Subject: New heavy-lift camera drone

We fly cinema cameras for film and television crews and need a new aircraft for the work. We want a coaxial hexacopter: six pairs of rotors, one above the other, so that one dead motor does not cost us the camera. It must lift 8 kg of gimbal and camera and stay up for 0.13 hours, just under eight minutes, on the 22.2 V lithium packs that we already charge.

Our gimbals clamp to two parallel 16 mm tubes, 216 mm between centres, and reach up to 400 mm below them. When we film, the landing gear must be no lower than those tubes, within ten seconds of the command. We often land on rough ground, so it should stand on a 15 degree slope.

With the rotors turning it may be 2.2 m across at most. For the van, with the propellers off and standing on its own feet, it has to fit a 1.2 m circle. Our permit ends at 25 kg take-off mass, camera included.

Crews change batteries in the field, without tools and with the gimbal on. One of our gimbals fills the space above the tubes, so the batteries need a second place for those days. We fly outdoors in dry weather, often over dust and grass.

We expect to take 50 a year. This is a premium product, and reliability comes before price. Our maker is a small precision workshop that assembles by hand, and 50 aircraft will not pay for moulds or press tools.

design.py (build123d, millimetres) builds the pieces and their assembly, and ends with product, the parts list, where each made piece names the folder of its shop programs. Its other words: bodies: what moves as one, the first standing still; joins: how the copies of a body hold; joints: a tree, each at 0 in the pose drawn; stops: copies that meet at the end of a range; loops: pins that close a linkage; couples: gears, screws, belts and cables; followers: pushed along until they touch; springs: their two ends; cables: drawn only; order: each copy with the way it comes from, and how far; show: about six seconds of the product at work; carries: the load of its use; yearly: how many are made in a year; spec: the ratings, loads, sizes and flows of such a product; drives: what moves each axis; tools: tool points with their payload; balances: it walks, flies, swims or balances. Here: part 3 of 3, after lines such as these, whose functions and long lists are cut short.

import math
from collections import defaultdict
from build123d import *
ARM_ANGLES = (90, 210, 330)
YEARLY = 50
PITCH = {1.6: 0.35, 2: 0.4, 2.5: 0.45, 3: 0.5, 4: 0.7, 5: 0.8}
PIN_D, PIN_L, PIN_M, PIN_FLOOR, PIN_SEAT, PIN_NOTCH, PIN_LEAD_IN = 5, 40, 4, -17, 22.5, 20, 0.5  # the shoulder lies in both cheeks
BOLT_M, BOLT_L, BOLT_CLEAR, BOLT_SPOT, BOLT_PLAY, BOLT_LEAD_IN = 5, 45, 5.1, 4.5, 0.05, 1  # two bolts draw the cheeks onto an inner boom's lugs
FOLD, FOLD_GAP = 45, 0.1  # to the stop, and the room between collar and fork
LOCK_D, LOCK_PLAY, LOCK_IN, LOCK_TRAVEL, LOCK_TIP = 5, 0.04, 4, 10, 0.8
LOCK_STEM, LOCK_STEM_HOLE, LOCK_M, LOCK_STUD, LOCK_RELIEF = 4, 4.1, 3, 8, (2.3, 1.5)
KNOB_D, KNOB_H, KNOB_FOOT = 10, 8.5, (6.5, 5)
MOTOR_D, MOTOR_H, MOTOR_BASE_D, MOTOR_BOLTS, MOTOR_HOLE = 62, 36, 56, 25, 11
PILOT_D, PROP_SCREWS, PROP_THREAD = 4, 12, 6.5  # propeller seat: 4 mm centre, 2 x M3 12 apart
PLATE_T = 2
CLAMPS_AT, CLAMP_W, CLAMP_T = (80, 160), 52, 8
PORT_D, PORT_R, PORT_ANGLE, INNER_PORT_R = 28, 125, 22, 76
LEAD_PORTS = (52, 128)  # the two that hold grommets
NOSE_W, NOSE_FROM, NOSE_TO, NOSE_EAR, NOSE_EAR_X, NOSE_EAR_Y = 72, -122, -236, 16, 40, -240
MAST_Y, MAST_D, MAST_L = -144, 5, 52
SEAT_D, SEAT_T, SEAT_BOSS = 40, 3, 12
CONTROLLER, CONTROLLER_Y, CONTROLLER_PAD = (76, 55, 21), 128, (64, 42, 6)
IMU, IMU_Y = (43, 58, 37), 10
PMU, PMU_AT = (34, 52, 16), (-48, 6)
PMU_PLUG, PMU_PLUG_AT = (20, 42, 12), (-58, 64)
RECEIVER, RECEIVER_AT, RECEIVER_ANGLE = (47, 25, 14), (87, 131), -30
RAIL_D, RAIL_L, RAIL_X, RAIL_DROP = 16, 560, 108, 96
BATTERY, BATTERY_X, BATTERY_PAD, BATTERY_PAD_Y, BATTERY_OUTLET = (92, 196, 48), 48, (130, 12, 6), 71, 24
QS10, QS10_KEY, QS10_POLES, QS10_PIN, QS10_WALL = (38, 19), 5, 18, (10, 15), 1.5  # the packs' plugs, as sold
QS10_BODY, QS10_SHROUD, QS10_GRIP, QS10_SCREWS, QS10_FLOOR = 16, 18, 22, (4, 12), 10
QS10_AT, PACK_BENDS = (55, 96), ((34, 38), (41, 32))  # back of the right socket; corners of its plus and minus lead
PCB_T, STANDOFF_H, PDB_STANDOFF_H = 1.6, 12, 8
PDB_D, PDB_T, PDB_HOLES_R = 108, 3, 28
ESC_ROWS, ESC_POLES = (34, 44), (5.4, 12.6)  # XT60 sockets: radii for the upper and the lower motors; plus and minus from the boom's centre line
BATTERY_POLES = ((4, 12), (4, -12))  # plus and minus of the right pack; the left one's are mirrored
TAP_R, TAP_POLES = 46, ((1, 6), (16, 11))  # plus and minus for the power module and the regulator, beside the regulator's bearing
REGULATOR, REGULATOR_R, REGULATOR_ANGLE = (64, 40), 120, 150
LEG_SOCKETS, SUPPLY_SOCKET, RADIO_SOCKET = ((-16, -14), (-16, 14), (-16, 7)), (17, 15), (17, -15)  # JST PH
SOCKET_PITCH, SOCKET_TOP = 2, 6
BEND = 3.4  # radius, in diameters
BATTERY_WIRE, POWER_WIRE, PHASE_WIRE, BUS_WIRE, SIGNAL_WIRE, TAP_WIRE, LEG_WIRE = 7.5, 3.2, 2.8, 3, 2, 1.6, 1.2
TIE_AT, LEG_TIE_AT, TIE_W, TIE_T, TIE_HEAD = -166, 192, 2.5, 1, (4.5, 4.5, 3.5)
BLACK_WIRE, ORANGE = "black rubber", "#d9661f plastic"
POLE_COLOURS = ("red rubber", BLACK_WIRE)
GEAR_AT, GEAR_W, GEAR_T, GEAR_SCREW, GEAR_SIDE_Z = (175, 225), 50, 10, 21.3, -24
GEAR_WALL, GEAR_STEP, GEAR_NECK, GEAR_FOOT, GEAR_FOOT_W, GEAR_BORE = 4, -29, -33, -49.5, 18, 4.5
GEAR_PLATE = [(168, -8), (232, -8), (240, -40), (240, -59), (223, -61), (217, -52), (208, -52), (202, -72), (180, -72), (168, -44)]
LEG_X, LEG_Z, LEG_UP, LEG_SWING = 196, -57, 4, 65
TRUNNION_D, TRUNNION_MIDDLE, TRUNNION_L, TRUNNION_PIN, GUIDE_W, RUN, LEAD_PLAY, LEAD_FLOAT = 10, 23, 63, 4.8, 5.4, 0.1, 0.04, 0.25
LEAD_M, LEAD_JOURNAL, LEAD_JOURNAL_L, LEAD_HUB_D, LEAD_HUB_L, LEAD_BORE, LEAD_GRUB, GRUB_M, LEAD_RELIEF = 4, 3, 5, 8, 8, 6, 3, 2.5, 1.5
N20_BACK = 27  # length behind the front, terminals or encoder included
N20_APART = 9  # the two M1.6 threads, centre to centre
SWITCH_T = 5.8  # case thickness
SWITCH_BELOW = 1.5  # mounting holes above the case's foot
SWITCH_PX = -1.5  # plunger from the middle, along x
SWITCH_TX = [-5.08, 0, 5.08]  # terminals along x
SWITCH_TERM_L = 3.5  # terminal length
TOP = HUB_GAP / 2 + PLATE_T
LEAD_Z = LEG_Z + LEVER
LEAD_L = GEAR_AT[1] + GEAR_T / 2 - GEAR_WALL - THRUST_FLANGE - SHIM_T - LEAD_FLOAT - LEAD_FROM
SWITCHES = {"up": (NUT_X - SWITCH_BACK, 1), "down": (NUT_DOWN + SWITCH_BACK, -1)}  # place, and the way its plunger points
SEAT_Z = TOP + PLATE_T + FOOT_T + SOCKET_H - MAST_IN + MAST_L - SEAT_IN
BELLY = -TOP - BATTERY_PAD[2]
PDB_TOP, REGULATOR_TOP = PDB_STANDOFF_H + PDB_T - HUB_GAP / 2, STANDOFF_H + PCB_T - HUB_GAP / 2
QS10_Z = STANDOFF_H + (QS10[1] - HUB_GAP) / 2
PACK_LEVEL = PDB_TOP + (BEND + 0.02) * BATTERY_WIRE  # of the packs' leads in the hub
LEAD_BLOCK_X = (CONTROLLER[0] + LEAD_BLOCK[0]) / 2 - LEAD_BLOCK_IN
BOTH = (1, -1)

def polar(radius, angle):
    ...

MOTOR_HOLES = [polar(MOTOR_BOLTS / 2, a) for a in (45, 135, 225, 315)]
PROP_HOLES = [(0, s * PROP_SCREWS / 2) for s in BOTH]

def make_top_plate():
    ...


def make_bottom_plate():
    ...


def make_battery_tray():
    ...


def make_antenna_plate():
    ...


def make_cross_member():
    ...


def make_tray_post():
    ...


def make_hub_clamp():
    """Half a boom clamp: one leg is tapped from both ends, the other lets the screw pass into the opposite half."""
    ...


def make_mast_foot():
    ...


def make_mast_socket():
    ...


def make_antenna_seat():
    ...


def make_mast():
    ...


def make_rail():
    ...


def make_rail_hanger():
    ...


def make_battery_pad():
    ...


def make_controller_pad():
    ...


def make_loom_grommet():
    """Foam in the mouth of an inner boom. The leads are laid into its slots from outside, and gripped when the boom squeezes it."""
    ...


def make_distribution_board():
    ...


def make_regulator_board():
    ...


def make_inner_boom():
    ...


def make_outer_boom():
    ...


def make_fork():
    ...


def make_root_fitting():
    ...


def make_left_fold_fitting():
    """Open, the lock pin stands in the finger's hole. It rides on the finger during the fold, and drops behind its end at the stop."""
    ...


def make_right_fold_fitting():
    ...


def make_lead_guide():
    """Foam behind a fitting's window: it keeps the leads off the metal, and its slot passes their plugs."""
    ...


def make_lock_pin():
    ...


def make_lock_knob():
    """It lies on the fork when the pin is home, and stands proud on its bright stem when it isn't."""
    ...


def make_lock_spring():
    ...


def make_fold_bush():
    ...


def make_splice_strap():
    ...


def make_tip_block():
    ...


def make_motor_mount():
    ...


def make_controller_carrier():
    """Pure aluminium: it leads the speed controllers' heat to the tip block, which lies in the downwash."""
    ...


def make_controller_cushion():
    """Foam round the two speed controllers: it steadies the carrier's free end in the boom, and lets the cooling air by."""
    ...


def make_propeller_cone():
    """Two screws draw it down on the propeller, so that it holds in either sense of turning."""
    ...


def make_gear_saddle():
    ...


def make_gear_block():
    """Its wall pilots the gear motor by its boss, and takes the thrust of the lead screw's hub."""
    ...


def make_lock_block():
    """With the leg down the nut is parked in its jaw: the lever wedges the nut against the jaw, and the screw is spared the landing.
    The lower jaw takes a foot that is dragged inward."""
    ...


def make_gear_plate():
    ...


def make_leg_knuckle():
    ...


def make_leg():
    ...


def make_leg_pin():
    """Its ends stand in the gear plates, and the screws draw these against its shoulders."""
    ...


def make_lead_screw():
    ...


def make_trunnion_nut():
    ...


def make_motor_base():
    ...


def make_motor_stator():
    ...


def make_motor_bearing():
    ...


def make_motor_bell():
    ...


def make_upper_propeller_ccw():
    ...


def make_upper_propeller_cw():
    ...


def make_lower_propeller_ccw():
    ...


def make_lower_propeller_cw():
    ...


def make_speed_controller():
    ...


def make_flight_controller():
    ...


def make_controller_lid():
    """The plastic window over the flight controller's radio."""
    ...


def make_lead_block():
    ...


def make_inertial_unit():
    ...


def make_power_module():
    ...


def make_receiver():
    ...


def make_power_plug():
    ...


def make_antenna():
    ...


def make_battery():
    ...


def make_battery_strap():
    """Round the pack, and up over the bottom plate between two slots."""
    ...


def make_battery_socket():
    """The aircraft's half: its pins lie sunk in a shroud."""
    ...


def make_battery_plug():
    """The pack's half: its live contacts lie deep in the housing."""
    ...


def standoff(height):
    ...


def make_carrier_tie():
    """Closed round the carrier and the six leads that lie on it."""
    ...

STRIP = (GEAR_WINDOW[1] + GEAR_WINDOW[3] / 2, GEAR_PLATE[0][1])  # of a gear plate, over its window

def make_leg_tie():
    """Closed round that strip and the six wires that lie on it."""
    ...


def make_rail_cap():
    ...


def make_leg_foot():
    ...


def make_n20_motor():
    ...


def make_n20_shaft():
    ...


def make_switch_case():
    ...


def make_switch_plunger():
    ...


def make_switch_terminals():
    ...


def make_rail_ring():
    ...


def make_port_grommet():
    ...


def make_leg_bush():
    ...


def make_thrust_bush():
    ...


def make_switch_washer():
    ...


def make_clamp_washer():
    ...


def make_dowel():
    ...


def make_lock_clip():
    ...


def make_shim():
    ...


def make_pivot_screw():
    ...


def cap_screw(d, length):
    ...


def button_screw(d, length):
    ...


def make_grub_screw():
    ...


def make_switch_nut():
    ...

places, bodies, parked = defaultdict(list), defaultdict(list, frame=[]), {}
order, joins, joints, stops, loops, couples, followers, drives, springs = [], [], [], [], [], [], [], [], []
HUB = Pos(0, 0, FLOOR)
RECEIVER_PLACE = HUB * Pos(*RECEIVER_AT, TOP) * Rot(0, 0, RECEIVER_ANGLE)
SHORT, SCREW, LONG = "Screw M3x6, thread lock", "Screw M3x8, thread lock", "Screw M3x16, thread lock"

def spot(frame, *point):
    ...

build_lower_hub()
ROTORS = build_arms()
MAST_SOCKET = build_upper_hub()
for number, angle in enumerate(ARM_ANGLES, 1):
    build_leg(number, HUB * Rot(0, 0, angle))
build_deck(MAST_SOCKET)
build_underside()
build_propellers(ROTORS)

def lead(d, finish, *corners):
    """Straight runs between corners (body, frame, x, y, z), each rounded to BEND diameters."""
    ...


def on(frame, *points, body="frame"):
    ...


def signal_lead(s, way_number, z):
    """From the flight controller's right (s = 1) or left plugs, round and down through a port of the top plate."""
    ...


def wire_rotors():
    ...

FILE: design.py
def wire_hub(gear_way):
    board = HUB * Rot(0, 0, REGULATOR_ANGLE)
    socket_top = REGULATOR_TOP + SOCKET_TOP
    for s in BOTH:
        for finish, k, (x, y), bend in zip(POLE_COLOURS, (-1, 1), BATTERY_POLES, PACK_BENDS):
            pole, plug, outlet = s * QS10_AT[0] + k * QS10_POLES / 2, QS10_AT[1] + QS10_BODY + QS10_SHROUD + QS10_GRIP, BELLY - BATTERY_OUTLET
            loop = plug + (BEND + 0.2) * BATTERY_WIRE
            lead(BATTERY_WIRE, finish, *on(HUB, (pole, BATTERY[1] / 2, outlet), (pole, loop, outlet), (pole, loop, QS10_Z), (pole, plug, QS10_Z)))
            lead(BATTERY_WIRE, finish, *on(HUB, (pole, QS10_AT[1], QS10_Z), (pole, QS10_AT[1] - 12, QS10_Z), (s * bend[0], bend[1], PACK_LEVEL), (s * x, y, PACK_LEVEL), (s * x, y, PDB_TOP)))
    deck, front = TOP + PMU_PLUG[2] / 2, CONTROLLER_Y - CONTROLLER[1] / 2
    port_x, port_y = polar(PORT_R, LEAD_PORTS[1])
    for finish, k, module, regulator in zip(POLE_COLOURS, BOTH, *TAP_POLES):
        x, y = PMU_PLUG_AT[0] + 3 * k, port_y + 1.5 * k
        lead(TAP_WIRE, finish, *on(board, (TAP_R, module, PDB_TOP), (TAP_R, module, 14)),
             *on(HUB, (port_x + 4, y, 14), (port_x + 4, y, deck + 3), (x, y, deck + 3), (x, PMU_PLUG_AT[1] + PMU_PLUG[1] / 2, deck + 3)))
        lead(TAP_WIRE, finish, *on(HUB, (x, PMU_PLUG_AT[1] - PMU_PLUG[1] / 2, deck), (x, PMU_AT[1] + PMU[1] / 2, deck)))
        x = REGULATOR_R + SUPPLY_SOCKET[0] - k * SOCKET_PITCH / 2
        lead(TAP_WIRE, finish, *on(board, (TAP_R, regulator, PDB_TOP), (TAP_R, regulator, 2 - k), (x, SUPPLY_SOCKET[1], 2 - k), (x, SUPPLY_SOCKET[1], socket_top)))
    x, level = PMU_AT[0] + 10, TOP + CONTROLLER_PAD[2] + CONTROLLER[2] / 2
    lead(BUS_WIRE, BLACK_WIRE, *on(HUB, (x, PMU_AT[1] + PMU[1] / 2, deck), (x, 50, deck), (x / 2, front - 12, level), (x / 2, front, level)))
    lead(BUS_WIRE, BLACK_WIRE, *on(HUB, (0, IMU_Y + IMU[1] / 2, deck), (0, 60, deck), (0, front - 12, level), (0, front, level)))
    for k in (-1, 0, 1):
        step, high = 1.1 * SIGNAL_WIRE * k, TOP + RECEIVER[2] + 8
        out, back = RECEIVER[0] / 2 + 22, front + 2 + step
        lead(SIGNAL_WIRE, ORANGE, *on(RECEIVER_PLACE, (RECEIVER[0] / 2, step, 5), (out, step, 5)), *on(HUB, (RECEIVER_AT[0] + out, back, high), (LEAD_BLOCK_X + 20, back, high),
             (LEAD_BLOCK_X, back - 16, level), (CONTROLLER[0] / 3 + step, back - 16, level), (CONTROLLER[0] / 3 + step, front, level)))
    y, under = MAST_Y + SEAT_D / 2 + 4, SEAT_Z + SEAT_BOSS + SEAT_T
    lead(BUS_WIRE, BLACK_WIRE, *on(HUB, (0, y, under), (0, y, under - 10), (0, MAST_Y + 7, under - 35), (0, MAST_Y + 7, deck + 12), (0, NOSE_FROM + 15, deck), (0, IMU_Y - IMU[1] / 2, deck)))
    x, y = REGULATOR_R + RADIO_SOCKET[0], RADIO_SOCKET[1]
    lead(SIGNAL_WIRE, ORANGE, *signal_lead(-1, gear_way, 8), *on(board, (x, y, 8), (x, y, socket_top)))
    for a, (x, y) in zip(ARM_ANGLES, LEG_SOCKETS):
        arm, side = HUB * Rot(0, 0, a), GEAR_W / 2 + PLATE_T + SWITCH_T / 2
        tips = [(at - k * (SWITCH_BELOW + SWITCH_TERM_L), LEAD_Z - k * SWITCH_PX + s * SWITCH_TX[2]) for at, k in SWITCHES.values() for s in BOTH]
        back, past = GEAR_AT[0] - GEAR_T / 2 - N20_BACK, LEG_TIE_AT + 10
        for pin in range(6):
            r, high = REGULATOR_R + x + (pin - 2.5) * SOCKET_PITCH, 19 + pin * 1.1 * LEG_WIRE
            out, low = GEAR_W / 2 + PLATE_T + (pin % 2 + 0.5) * 1.1 * LEG_WIRE, sum(STRIP) / 2 + (pin // 2 - 1) * 1.1 * LEG_WIRE
            if pin < 4:
                (tip_x, tip_z), wide = tips[pin], side + pin % 2 * 1.3 * LEG_WIRE
                level = low if pin > 1 else GEAR_SIDE_Z + 3.6
                end = [(past, wide, level)] * (pin < 2) + [(tip_x, wide, level), (tip_x, wide, tip_z + 4), (tip_x, side, tip_z)]
            else:
                k = 2 * pin - 9
                wide = side + 5 + k * 0.55 * LEG_WIRE
                end = [(past + 9, wide, low), (past + 9, wide, GEAR_NECK), (GEAR_PLATE[0][0] - 4, wide, GEAR_NECK), (back - 7 - k, 14, LEAD_Z), (back - 7 - k, -4 * k, LEAD_Z), (back, -4 * k, LEAD_Z)]
            lead(LEG_WIRE, BLACK_WIRE, *on(board, (r, y, socket_top), (r, y, high), (PDB_D / 2 + 4, y, high), *[(12, 0, high)] * (a != ARM_ANGLES[0])),
                 *on(arm, (ESC_ROWS[0], side + 3, high), (CLAMPS_AT[0] + 10, side + 3, high), (GEAR_AT[0], out, low), (past, out, low), *end))


# Rails:
#   22.2 V, 85 A in hover, 170 A in hover with 8 kg, 400 A at full throttle on full packs: two 6S packs in parallel, each through
#     an anti-spark plug (180 A lasting) and 6 AWG leads to the distribution board; one pack alone carries the loaded hover.
#     No fuse or cut-off lies in the flight supply, where it would drop the aircraft: the power module senses the packs'
#     voltage, and the flight controller lands before they are empty
#   7.4 V, 3 A: power module, from a 5 A fuse of its own on the distribution board, through an XT60 plug
#   12 V, 2 A and 3.3 V, 0.1 A: regulator board, from a 2 A fuse of its own there
# Loads:
#   twelve rotor motors, 33 A at full throttle (38 A on a stiff 25.2 V): each its own 45 A speed controller in the outer boom, with
#     two 14 AWG leads from an XT60 plug on the distribution board and an orange signal lead from the flight controller, in one
#     keyed plug, and three phase leads in another; the leads wear a braided sleeve through fork and fold; no brake and no encoder
#   three leg motors, 0.2 A at standstill: one bridge on the regulator board, which follows the gear channel's 3.3 V pulses; six wires a leg
#   six limit switches: each breaks its leg's motor at the end of the stroke, and a diode on the board lets it run back
#   flight controller with receiver: from the power module; inertial unit and satellite antenna: on its CAN bus; second receiver:
#     on its S.BUS, three wires
# Stop: disarming by radio cuts all twelve signals; pulling the two battery plugs cuts every rail.
cables = []
wire_hub(wire_rotors())


def copies(piece, shape):
    return [place * shape for place in places[piece]]


if __name__ == "__main__":
    assembly = Compound(children=[
        *copies("Top plate", make_top_plate()),  # Top plate
        *copies("Bottom plate", make_bottom_plate()),  # Bottom plate
        *copies("Battery tray", make_battery_tray()),  # Battery tray
        *copies("Antenna plate", make_antenna_plate()),  # Antenna plate
        *copies("Cross member", make_cross_member()),  # Cross member
        *copies("Tray post", make_tray_post()),  # Tray post
        *copies("Hub clamp", make_hub_clamp()),  # Hub clamp
        *copies("Mast foot", make_mast_foot()),  # Mast foot
        *copies("Mast socket", make_mast_socket()),  # Mast socket
        *copies("Mast", make_mast()),  # Mast
        *copies("Antenna seat", make_antenna_seat()),  # Antenna seat
        *copies("Rail", make_rail()),  # Rail
        *copies("Rail hanger", make_rail_hanger()),  # Rail hanger
        *copies("Battery pad", make_battery_pad()),  # Battery pad
        *copies("Controller pad", make_controller_pad()),  # Controller pad
        *copies("Loom grommet", make_loom_grommet()),  # Loom grommet
        *copies("Distribution board", make_distribution_board()),  # Distribution board
        *copies("Regulator board", make_regulator_board()),  # Regulator board
        *copies("Inner boom", make_inner_boom()),  # Inner boom
        *copies("Outer boom", make_outer_boom()),  # Outer boom
        *copies("Fork", make_fork()),  # Fork
        *copies("Root fitting", make_root_fitting()),  # Root fitting
        *copies("Left fold fitting", make_left_fold_fitting()),  # Left fold fitting
        *copies("Right fold fitting", make_right_fold_fitting()),  # Right fold fitting
        *copies("Lead guide", make_lead_guide()),  # Lead guide
        *copies("Lock pin", make_lock_pin()),  # Lock pin
        *copies("Lock knob, thread lock", make_lock_knob()),  # Lock knob, thread lock
        *copies("Lock spring", make_lock_spring()),  # Lock spring
        *copies("Splice strap", make_splice_strap()),  # Splice strap
        *copies("Tip block", make_tip_block()),  # Tip block
        *copies("Motor mount", make_motor_mount()),  # Motor mount
        *copies("Controller carrier", make_controller_carrier()),  # Controller carrier
        *copies("Controller cushion", make_controller_cushion()),  # Controller cushion
        *copies("Propeller cone", make_propeller_cone()),  # Propeller cone
        *copies("Gear saddle", make_gear_saddle()),  # Gear saddle
        *copies("Gear block", make_gear_block()),  # Gear block
        *copies("Lock block", make_lock_block()),  # Lock block
        *copies("Gear plate", make_gear_plate()),  # Gear plate
        *copies("Leg knuckle", make_leg_knuckle()),  # Leg knuckle
        *copies("Leg", make_leg()),  # Leg
        *copies("Leg pin", make_leg_pin()),  # Leg pin
        *copies("Leg bush", make_leg_bush()),  # Leg bush
        *copies("Lead screw", make_lead_screw()),  # Lead screw
        *copies("Trunnion nut", make_trunnion_nut()),  # Trunnion nut
        *copies("Motor base", make_motor_base()),  # Motor base
        *copies("Motor stator", make_motor_stator()),  # Motor stator
        *copies("Motor bearing", make_motor_bearing()),  # Motor bearing
        *copies("Motor bell", make_motor_bell()),  # Motor bell
        *copies("Upper propeller CW", make_upper_propeller_cw()),  # Upper propeller CW
        *copies("Upper propeller CCW", make_upper_propeller_ccw()),  # Upper propeller CCW
        *copies("Lower propeller CW", make_lower_propeller_cw()),  # Lower propeller CW
        *copies("Lower propeller CCW", make_lower_propeller_ccw()),  # Lower propeller CCW
        *copies("Speed controller", make_speed_controller()),  # Speed controller
        *copies("Flight controller", make_flight_controller()),  # Flight controller
        *copies("Controller lid", make_controller_lid()),  # Controller lid
        *copies("Lead plugs", make_lead_block()),  # Lead plugs
        *copies("Inertial unit", make_inertial_unit()),  # Inertial unit
        *copies("Power module", make_power_module()),  # Power module
        *copies("Power plug", make_power_plug()),  # Power plug
        *copies("Radio receiver", make_receiver()),  # Radio receiver
        *copies("Satellite antenna", make_antenna()),  # Satellite antenna
        *copies("Battery", make_battery()),  # Battery
        *copies("Battery strap", make_battery_strap()),  # Battery strap
        *copies("Battery socket", make_battery_socket()),  # Battery socket
        *copies("Battery plug", make_battery_plug()),  # Battery plug

        *copies("Standoff", standoff(STANDOFF_H)),  # Standoff
        *copies("Short standoff", standoff(PDB_STANDOFF_H)),  # Short standoff
        *copies("Carrier tie", make_carrier_tie()),  # Carrier tie
        *copies("Leg tie", make_leg_tie()),  # Leg tie
        *copies("Port grommet", make_port_grommet()),  # Port grommet
        *copies("Rail ring", make_rail_ring()),  # Rail ring
        *copies("Rail cap", make_rail_cap()),  # Rail cap
        *copies("Leg foot", make_leg_foot()),  # Leg foot
        *copies("Gear motor", make_n20_motor()),  # Gear motor
        *copies("Gear motor shaft", make_n20_shaft()),  # Gear motor shaft
        *copies("Limit switch", make_switch_case()),  # Limit switch
        *copies("Switch terminals", make_switch_terminals()),  # Switch terminals
        *copies("Switch plunger", make_switch_plunger()),  # Switch plunger
        *copies("Fold bush", make_fold_bush()),  # Fold bush
        *copies("Thrust bush", make_thrust_bush()),  # Thrust bush
        *copies("Shim", make_shim()),  # Shim
        *copies("Pivot screw, thread lock", make_pivot_screw()),  # Pivot screw, thread lock
        *copies("Fork bolt, thread lock", cap_screw(BOLT_M, BOLT_L)),  # Fork bolt, thread lock
        *copies("Lock clip", make_lock_clip()),  # Lock clip
        *copies("Dowel", make_dowel()),  # Dowel
        *copies("Clamp washer", make_clamp_washer()),  # Clamp washer
        *copies(SHORT, button_screw(3, 6)),  # Screw M3x6, thread lock
        *copies(SCREW, button_screw(3, 8)),  # Screw M3x8, thread lock
        *copies(LONG, button_screw(3, 16)),  # Screw M3x16, thread lock
        *copies("Strap screw, thread lock", button_screw(3, 5)),  # Strap screw, thread lock
        *copies("Leg pin screw, thread lock", button_screw(4, 8)),  # Leg pin screw, thread lock
        *copies("Propeller screw, thread lock", cap_screw(3, 16)),  # Propeller screw, thread lock
        *copies("Motor screw, thread lock", cap_screw(3, 8)),  # Motor screw, thread lock
        *copies("Clamp screw, thread lock", cap_screw(3, 40)),  # Clamp screw, thread lock
        *copies("Saddle screw, thread lock", cap_screw(3, 30)),  # Saddle screw, thread lock
        *copies("Gear motor screw, thread lock", cap_screw(1.6, 4)),  # Gear motor screw, thread lock
        *copies("Grub screw, thread lock", make_grub_screw()),  # Grub screw, thread lock
        *copies("Switch screw", cap_screw(2, 10)),  # Switch screw
        *copies("Switch washer", make_switch_washer()),  # Switch washer
        *copies("Switch nut, thread lock", make_switch_nut()),  # Switch nut, thread lock
    ])


def thread(m, start, end, male=False):
    return {"male": male, "d": m, "pitch": PITCH[m], "from": list(start), "to": list(end)}


def made(folder, material, finish, **more):
    return {"folder": folder, "material": material, "finish": finish, **more}


def bought(name, material, finish, grams, **more):
    return {"bought": name, "material": material, "finish": finish, "grams": grams, **more}


CARBON = "phenolic laminate"
ALU, ALU_HARD, ALU_SHEET = "aluminium 6061-T6", "aluminium 7075-T6", "aluminium 5052-H32"
BLACK, RED, BRIGHT = "#2b2928 plastic", "#b5123a anodised", "aluminium"
MOTOR = "brushless outrunner motor 5314, 240 KV, 22.2 V, 40 A, 900 W, propeller seat 4 mm with 2 x M3, leads with a keyed plug"
GEAR_MOTOR = "micro metal gear motor N20, 12 V, 300 rpm"
SWITCH = "subminiature microswitch 12.8 x 6.5 x 5.8, 1 A 125 V, PCB"
TIE = "cable tie 2.5 x 100, nylon, 80 N, cut off at its head"
AUTOPILOT = "flight controller with radio receiver, 12 motor outputs, motor-failure control, 7.4 V 5 W"
LEGS = [f"leg {n}" for n in (1, 2, 3)]
FOLDS, FOLD_LOCKS = [[f"{name} {n}" for n in range(1, 7)] for name in ("fold", "lock")]


def spun(turns):
    return {name: angle + 360 * turns for name, angle in parked.items()}


product = {
    "name": "Coaxial hexacopter camera drone, twelve rotors on folding forked booms",
    "yearly": YEARLY,
    "pieces": {
        "Top plate": made("top_plate", CARBON, BLACK),
        "Bottom plate": made("bottom_plate", CARBON, BLACK),
        "Battery tray": made("battery_tray", CARBON, BLACK),
        "Antenna plate": made("antenna_plate", CARBON, BLACK),
        "Cross member": made("cross_member", ALU, RED),
        "Tray post": made("tray_post", ALU, RED),
        "Hub clamp": made("hub_clamp", ALU, BRIGHT),
        "Mast foot": made("mast_foot", ALU, BRIGHT),
        "Mast socket": made("mast_socket", ALU, BRIGHT),
        "Mast": made("mast", CARBON, BLACK),
        "Antenna seat": made("antenna_seat", ALU, BRIGHT),
        "Rail": made("rail", CARBON, BLACK),
        "Rail hanger": made("rail_hanger", ALU, "black anodised"),
        "Battery pad": made("battery_pad", "foam", "black rubber"),
        "Controller pad": made("controller_pad", "foam", "black rubber"),
        "Loom grommet": made("loom_grommet", "foam", "black rubber"),
        "Distribution board": made("distribution_board", "FR4", "black plastic"),
        "Regulator board": made("regulator_board", "FR4", "black plastic"),
        "Inner boom": made("inner_boom", CARBON, BLACK),
        "Outer boom": made("outer_boom", CARBON, BLACK),
        "Fork": made("fork", ALU, RED),
        "Root fitting": made("root_fitting", ALU, BRIGHT),
        "Left fold fitting": made("left_fold_fitting", ALU, BRIGHT),
        "Right fold fitting": made("right_fold_fitting", ALU, BRIGHT),
        "Lead guide": made("lead_guide", "foam", "black rubber"),
        "Lock pin": made("lock_pin", "stainless steel 303", "stainless steel", threads=[thread(LOCK_M, (0, 0, PIN_SEAT + LOCK_RELIEF[1]), (0, 0, PIN_SEAT + LOCK_STUD), True)]),
        "Lock knob, thread lock": made("lock_knob", ALU, RED, threads=[thread(LOCK_M, (0, 0, 0), (0, 0, KNOB_H))]),
        "Lock spring": made("lock_spring", "stainless steel 304", "stainless steel"),
        "Fold bush": made("fold_bush", "phosphor bronze", "bronze"),
        "Splice strap": made("splice_strap", ALU_SHEET, BRIGHT),
        "Tip block": made("tip_block", ALU, BRIGHT),
        "Motor mount": made("motor_mount", ALU, BRIGHT),
        "Controller carrier": made("controller_carrier", "aluminium 1050-H14", BRIGHT),
        "Controller cushion": made("controller_cushion", "foam", "black rubber"),
        "Propeller cone": made("propeller_cone", ALU, RED),
        "Gear saddle": made("gear_saddle", ALU, BRIGHT),
        "Gear block": made("gear_block", ALU, BRIGHT),
        "Lock block": made("lock_block", ALU, BRIGHT),
        "Gear plate": made("gear_plate", CARBON, BLACK),
        "Leg knuckle": made("leg_knuckle", ALU_HARD, "black anodised"),
        "Leg": made("leg", CARBON, BLACK),
        "Leg pin": made("leg_pin", ALU_HARD, "black anodised"),
        "Lead screw": made("lead_screw", "stainless steel 303", "stainless steel", threads=[thread(LEAD_M, (0, 0, 0), (0, 0, LEAD_L - LEAD_HUB_L - LEAD_RELIEF), True)]),
        "Trunnion nut": made("trunnion_nut", "brass C360", "brass", threads=[thread(LEAD_M, (-TRUNNION_D / 2, 0, 0), (TRUNNION_D / 2, 0, 0))]),
        "Motor base": bought(MOTOR, "aluminium", "#7a1420 paint", 32, threads=[thread(3, (*p, 0), (*p, 6)) for p in MOTOR_HOLES]),
        "Motor stator": bought(MOTOR, "copper on silicon steel", "copper", 100),
        "Motor bearing": bought(MOTOR, "steel", "steel", 4),
        "Motor bell": bought(MOTOR, "aluminium and steel", "#1c1a1a paint", 75, threads=[thread(3, (*p, MOTOR_H), (*p, MOTOR_H - PROP_THREAD)) for p in PROP_HOLES]),
        "Upper propeller CW": bought("carbon propeller 22 x 7.5 inch, clockwise", "carbon fibre", BLACK, 44),
        "Upper propeller CCW": bought("carbon propeller 22 x 7.5 inch, anticlockwise", "carbon fibre", BLACK, 44),
        "Lower propeller CW": bought("carbon propeller 23.2 x 7.5 inch, clockwise", "carbon fibre", BLACK, 48),
        "Lower propeller CCW": bought("carbon propeller 23.2 x 7.5 inch, anticlockwise", "carbon fibre", BLACK, 48),
        "Speed controller": bought("brushless speed controller 45 A, 6S 25.2 V, opto-isolated, sensorless, with 2 x 470 uF at its inlet and two keyed sockets", "FR4", "black plastic", 30),
        "Flight controller": bought(AUTOPILOT, "aluminium", "#dcdcd8 paint", 85),
        "Controller lid": bought(AUTOPILOT, "PC", "#3a3a3c plastic", 2),
        "Lead plugs": bought("servo lead plugs, 8 x 3 pins, keyed", "PA6", "#d9661f plastic", 6),
        "Inertial unit": bought("inertial measurement unit with gyroscopes, accelerometers and barometer, CAN", "aluminium", "#dcdcd8 paint", 70),
        "Power module": bought("power management unit, 6S in, 7.4 V 3 A out, with voltage sensing", "ABS", "black plastic", 28),
        "Power plug": bought("XT60 plug and socket, 60 A, keyed", "PA6", "#d9661f plastic", 8),
        "Radio receiver": bought("radio receiver 2.4 GHz, S.BUS, 7.4 V 0.5 W", "ABS", "#3a3a3c plastic", 10),
        "Satellite antenna": bought("GPS antenna with compass, CAN", "ASA", "white plastic", 36),
        "Battery": bought("lithium polymer battery 6S 22.2 V 14 Ah 25C, flat, with balance lead and thermistor", "lithium polymer", "black plastic", 1820),
        "Battery strap": bought("hook-and-loop strap 20 x 360", "fabric", "black fabric", 5.5, flexible=True),
        "Battery socket": bought("QS10 anti-spark connector, male half with shrouded pins and screw holes, 180 A, keyed", "PA6", "black plastic", 28),
        "Battery plug": bought("QS10 anti-spark connector, female half with sunk contacts, 180 A, keyed", "PA6", "black plastic", 26),
        "Standoff": bought("hexagon standoff M3 x 12, female-female, 5.5 across flats, aluminium", "aluminium", "black anodised", 0.7, threads=[thread(3, (0, 0, 0), (0, 0, STANDOFF_H))]),
        "Short standoff": bought("hexagon standoff M3 x 8, female-female, 5.5 across flats, aluminium", "aluminium", "black anodised", 0.45, threads=[thread(3, (0, 0, 0), (0, 0, PDB_STANDOFF_H))]),
        "Carrier tie": bought(TIE, "PA6", "black plastic", 0.3, flexible=True),
        "Leg tie": bought(TIE, "PA6", "black plastic", 0.1, flexible=True),
        "Port grommet": bought("rubber grommet for a 25 mm hole, 25 x 19, 2 mm panel", "rubber", "black rubber", 2.99, flexible=True),
        "Rail ring": bought("rubber damping ring for a 16 mm gimbal rail, 20 mm eye, 8 mm wide", "rubber EPDM", "black rubber", 2),
        "Rail cap": bought("soft cap over tube dia. 16", "rubber EPDM", "black rubber", 2),
        "Leg foot": bought("rubber plug foot for tube 22 x 1", "rubber EPDM", "black rubber", 3.5),
        "Gear motor": bought(GEAR_MOTOR, "steel", "zinc steel", 8.5, threads=[thread(1.6, (s * N20_APART / 2, 0, 0), (s * N20_APART / 2, 0, -1.5)) for s in BOTH]),
        "Gear motor shaft": bought(GEAR_MOTOR, "steel", "steel", 1.5),
        "Limit switch": bought(SWITCH, "pbt", "black plastic", 0.45),
        "Switch terminals": bought(SWITCH, "brass", "silver-plated", 0.066),
        "Switch plunger": bought(SWITCH, "pbt", "red plastic", 0.01),
        "Leg bush": bought("flanged plain bush 8 x 10 x 10, flange 15, plastic", "filled pa6 with solid lubricant", "dark grey plastic", 0.55),
        "Thrust bush": bought("flanged plain bush 3 x 4.5 x 5, flange 7.5, plastic", "filled pa6 with solid lubricant", "dark grey plastic", 0.1),
        "Shim": bought("shim ring 3 x 6 x 0.5, steel, DIN 988", "steel", "steel", 0.08),
        "Pivot screw, thread lock": bought("shoulder screw 5 x 40, M4, 12.9, zinc flake", "alloy steel 12.9", "zinc steel", 8.6, threads=[thread(PIN_M, (0, 0, 0), (0, 0, -8), True)]),
        "Fork bolt, thread lock": {"bought": "ISO4762 M5x45", "finish": "zinc steel"},  # 12.9, zinc flake, drawn to 5 N m
        "Lock clip": {"bought": "DIN6799 3.2", "finish": "stainless steel"},
        "Dowel": {"bought": "ISO2338 3x8", "finish": "stainless steel"},
        "Clamp washer": {"bought": "ISO7089 M3", "finish": "stainless steel"},
        SHORT: {"bought": "ISO7380 M3x6", "finish": "stainless steel"},
        SCREW: {"bought": "ISO7380 M3x8", "finish": "stainless steel"},
        LONG: {"bought": "ISO7380 M3x16", "finish": "stainless steel"},
        "Strap screw, thread lock": {"bought": "ISO7380 M3x5", "finish": "stainless steel"},
        "Leg pin screw, thread lock": {"bought": "ISO7380 M4x8", "finish": "stainless steel"},
        "Propeller screw, thread lock": {"bought": "ISO4762 M3x16", "finish": "stainless steel"},
        "Motor screw, thread lock": {"bought": "ISO4762 M3x8", "finish": "stainless steel"},
        "Clamp screw, thread lock": {"bought": "ISO4762 M3x40", "finish": "zinc steel"},  # drawn to 0.8 N m: 45 MPa under the washer
        "Saddle screw, thread lock": {"bought": "ISO4762 M3x30", "finish": "stainless steel"},
        "Gear motor screw, thread lock": {"bought": "ISO4762 M1.6x4"},
        "Grub screw, thread lock": {"bought": "ISO4026 M2.5x3"},
        "Switch screw": {"bought": "ISO4762 M2x10"},
        "Switch washer": {"bought": "ISO7089 M2"},
        "Switch nut, thread lock": {"bought": "ISO4032 M2"},
    },
    "bodies": dict(bodies), "joins": joins, "joints": joints, "stops": stops, "loops": loops, "couples": couples, "followers": followers,
    "drives": drives, "springs": springs, "cables": cables, "order": order, "balances": True,
    "tools": [{"on": "Rail-1", "at": spot(HUB, 0, 0, -RAIL_DROP), "payload_kg": 8}],
    "carries": [{"on": ["Rail-1", "Rail-2"], "newtons": 80}],
    "show": [
        {"move": {**spun(5), **dict.fromkeys(LEGS, LEG_SWING)}, "seconds": 2.2, "steady": True},
        *[step for angle in (FOLD, 0) for step in ({"move": dict.fromkeys(FOLD_LOCKS, LOCK_TRAVEL), "seconds": 0.2},
                                                   {"move": dict.fromkeys(FOLDS, angle), "seconds": 0.7},
                                                   {"move": dict.fromkeys(FOLD_LOCKS, 0), "seconds": 0.2})],
        {"move": {**spun(10), **dict.fromkeys(LEGS, 0)}, "seconds": 2.2, "steady": True},
    ],
    "spec": {"grams": 13400, "volts": 22.2, "watts": 3500, "run_hours": 0.13, "use": "aircraft, outdoor", "rpm": 3500},
}
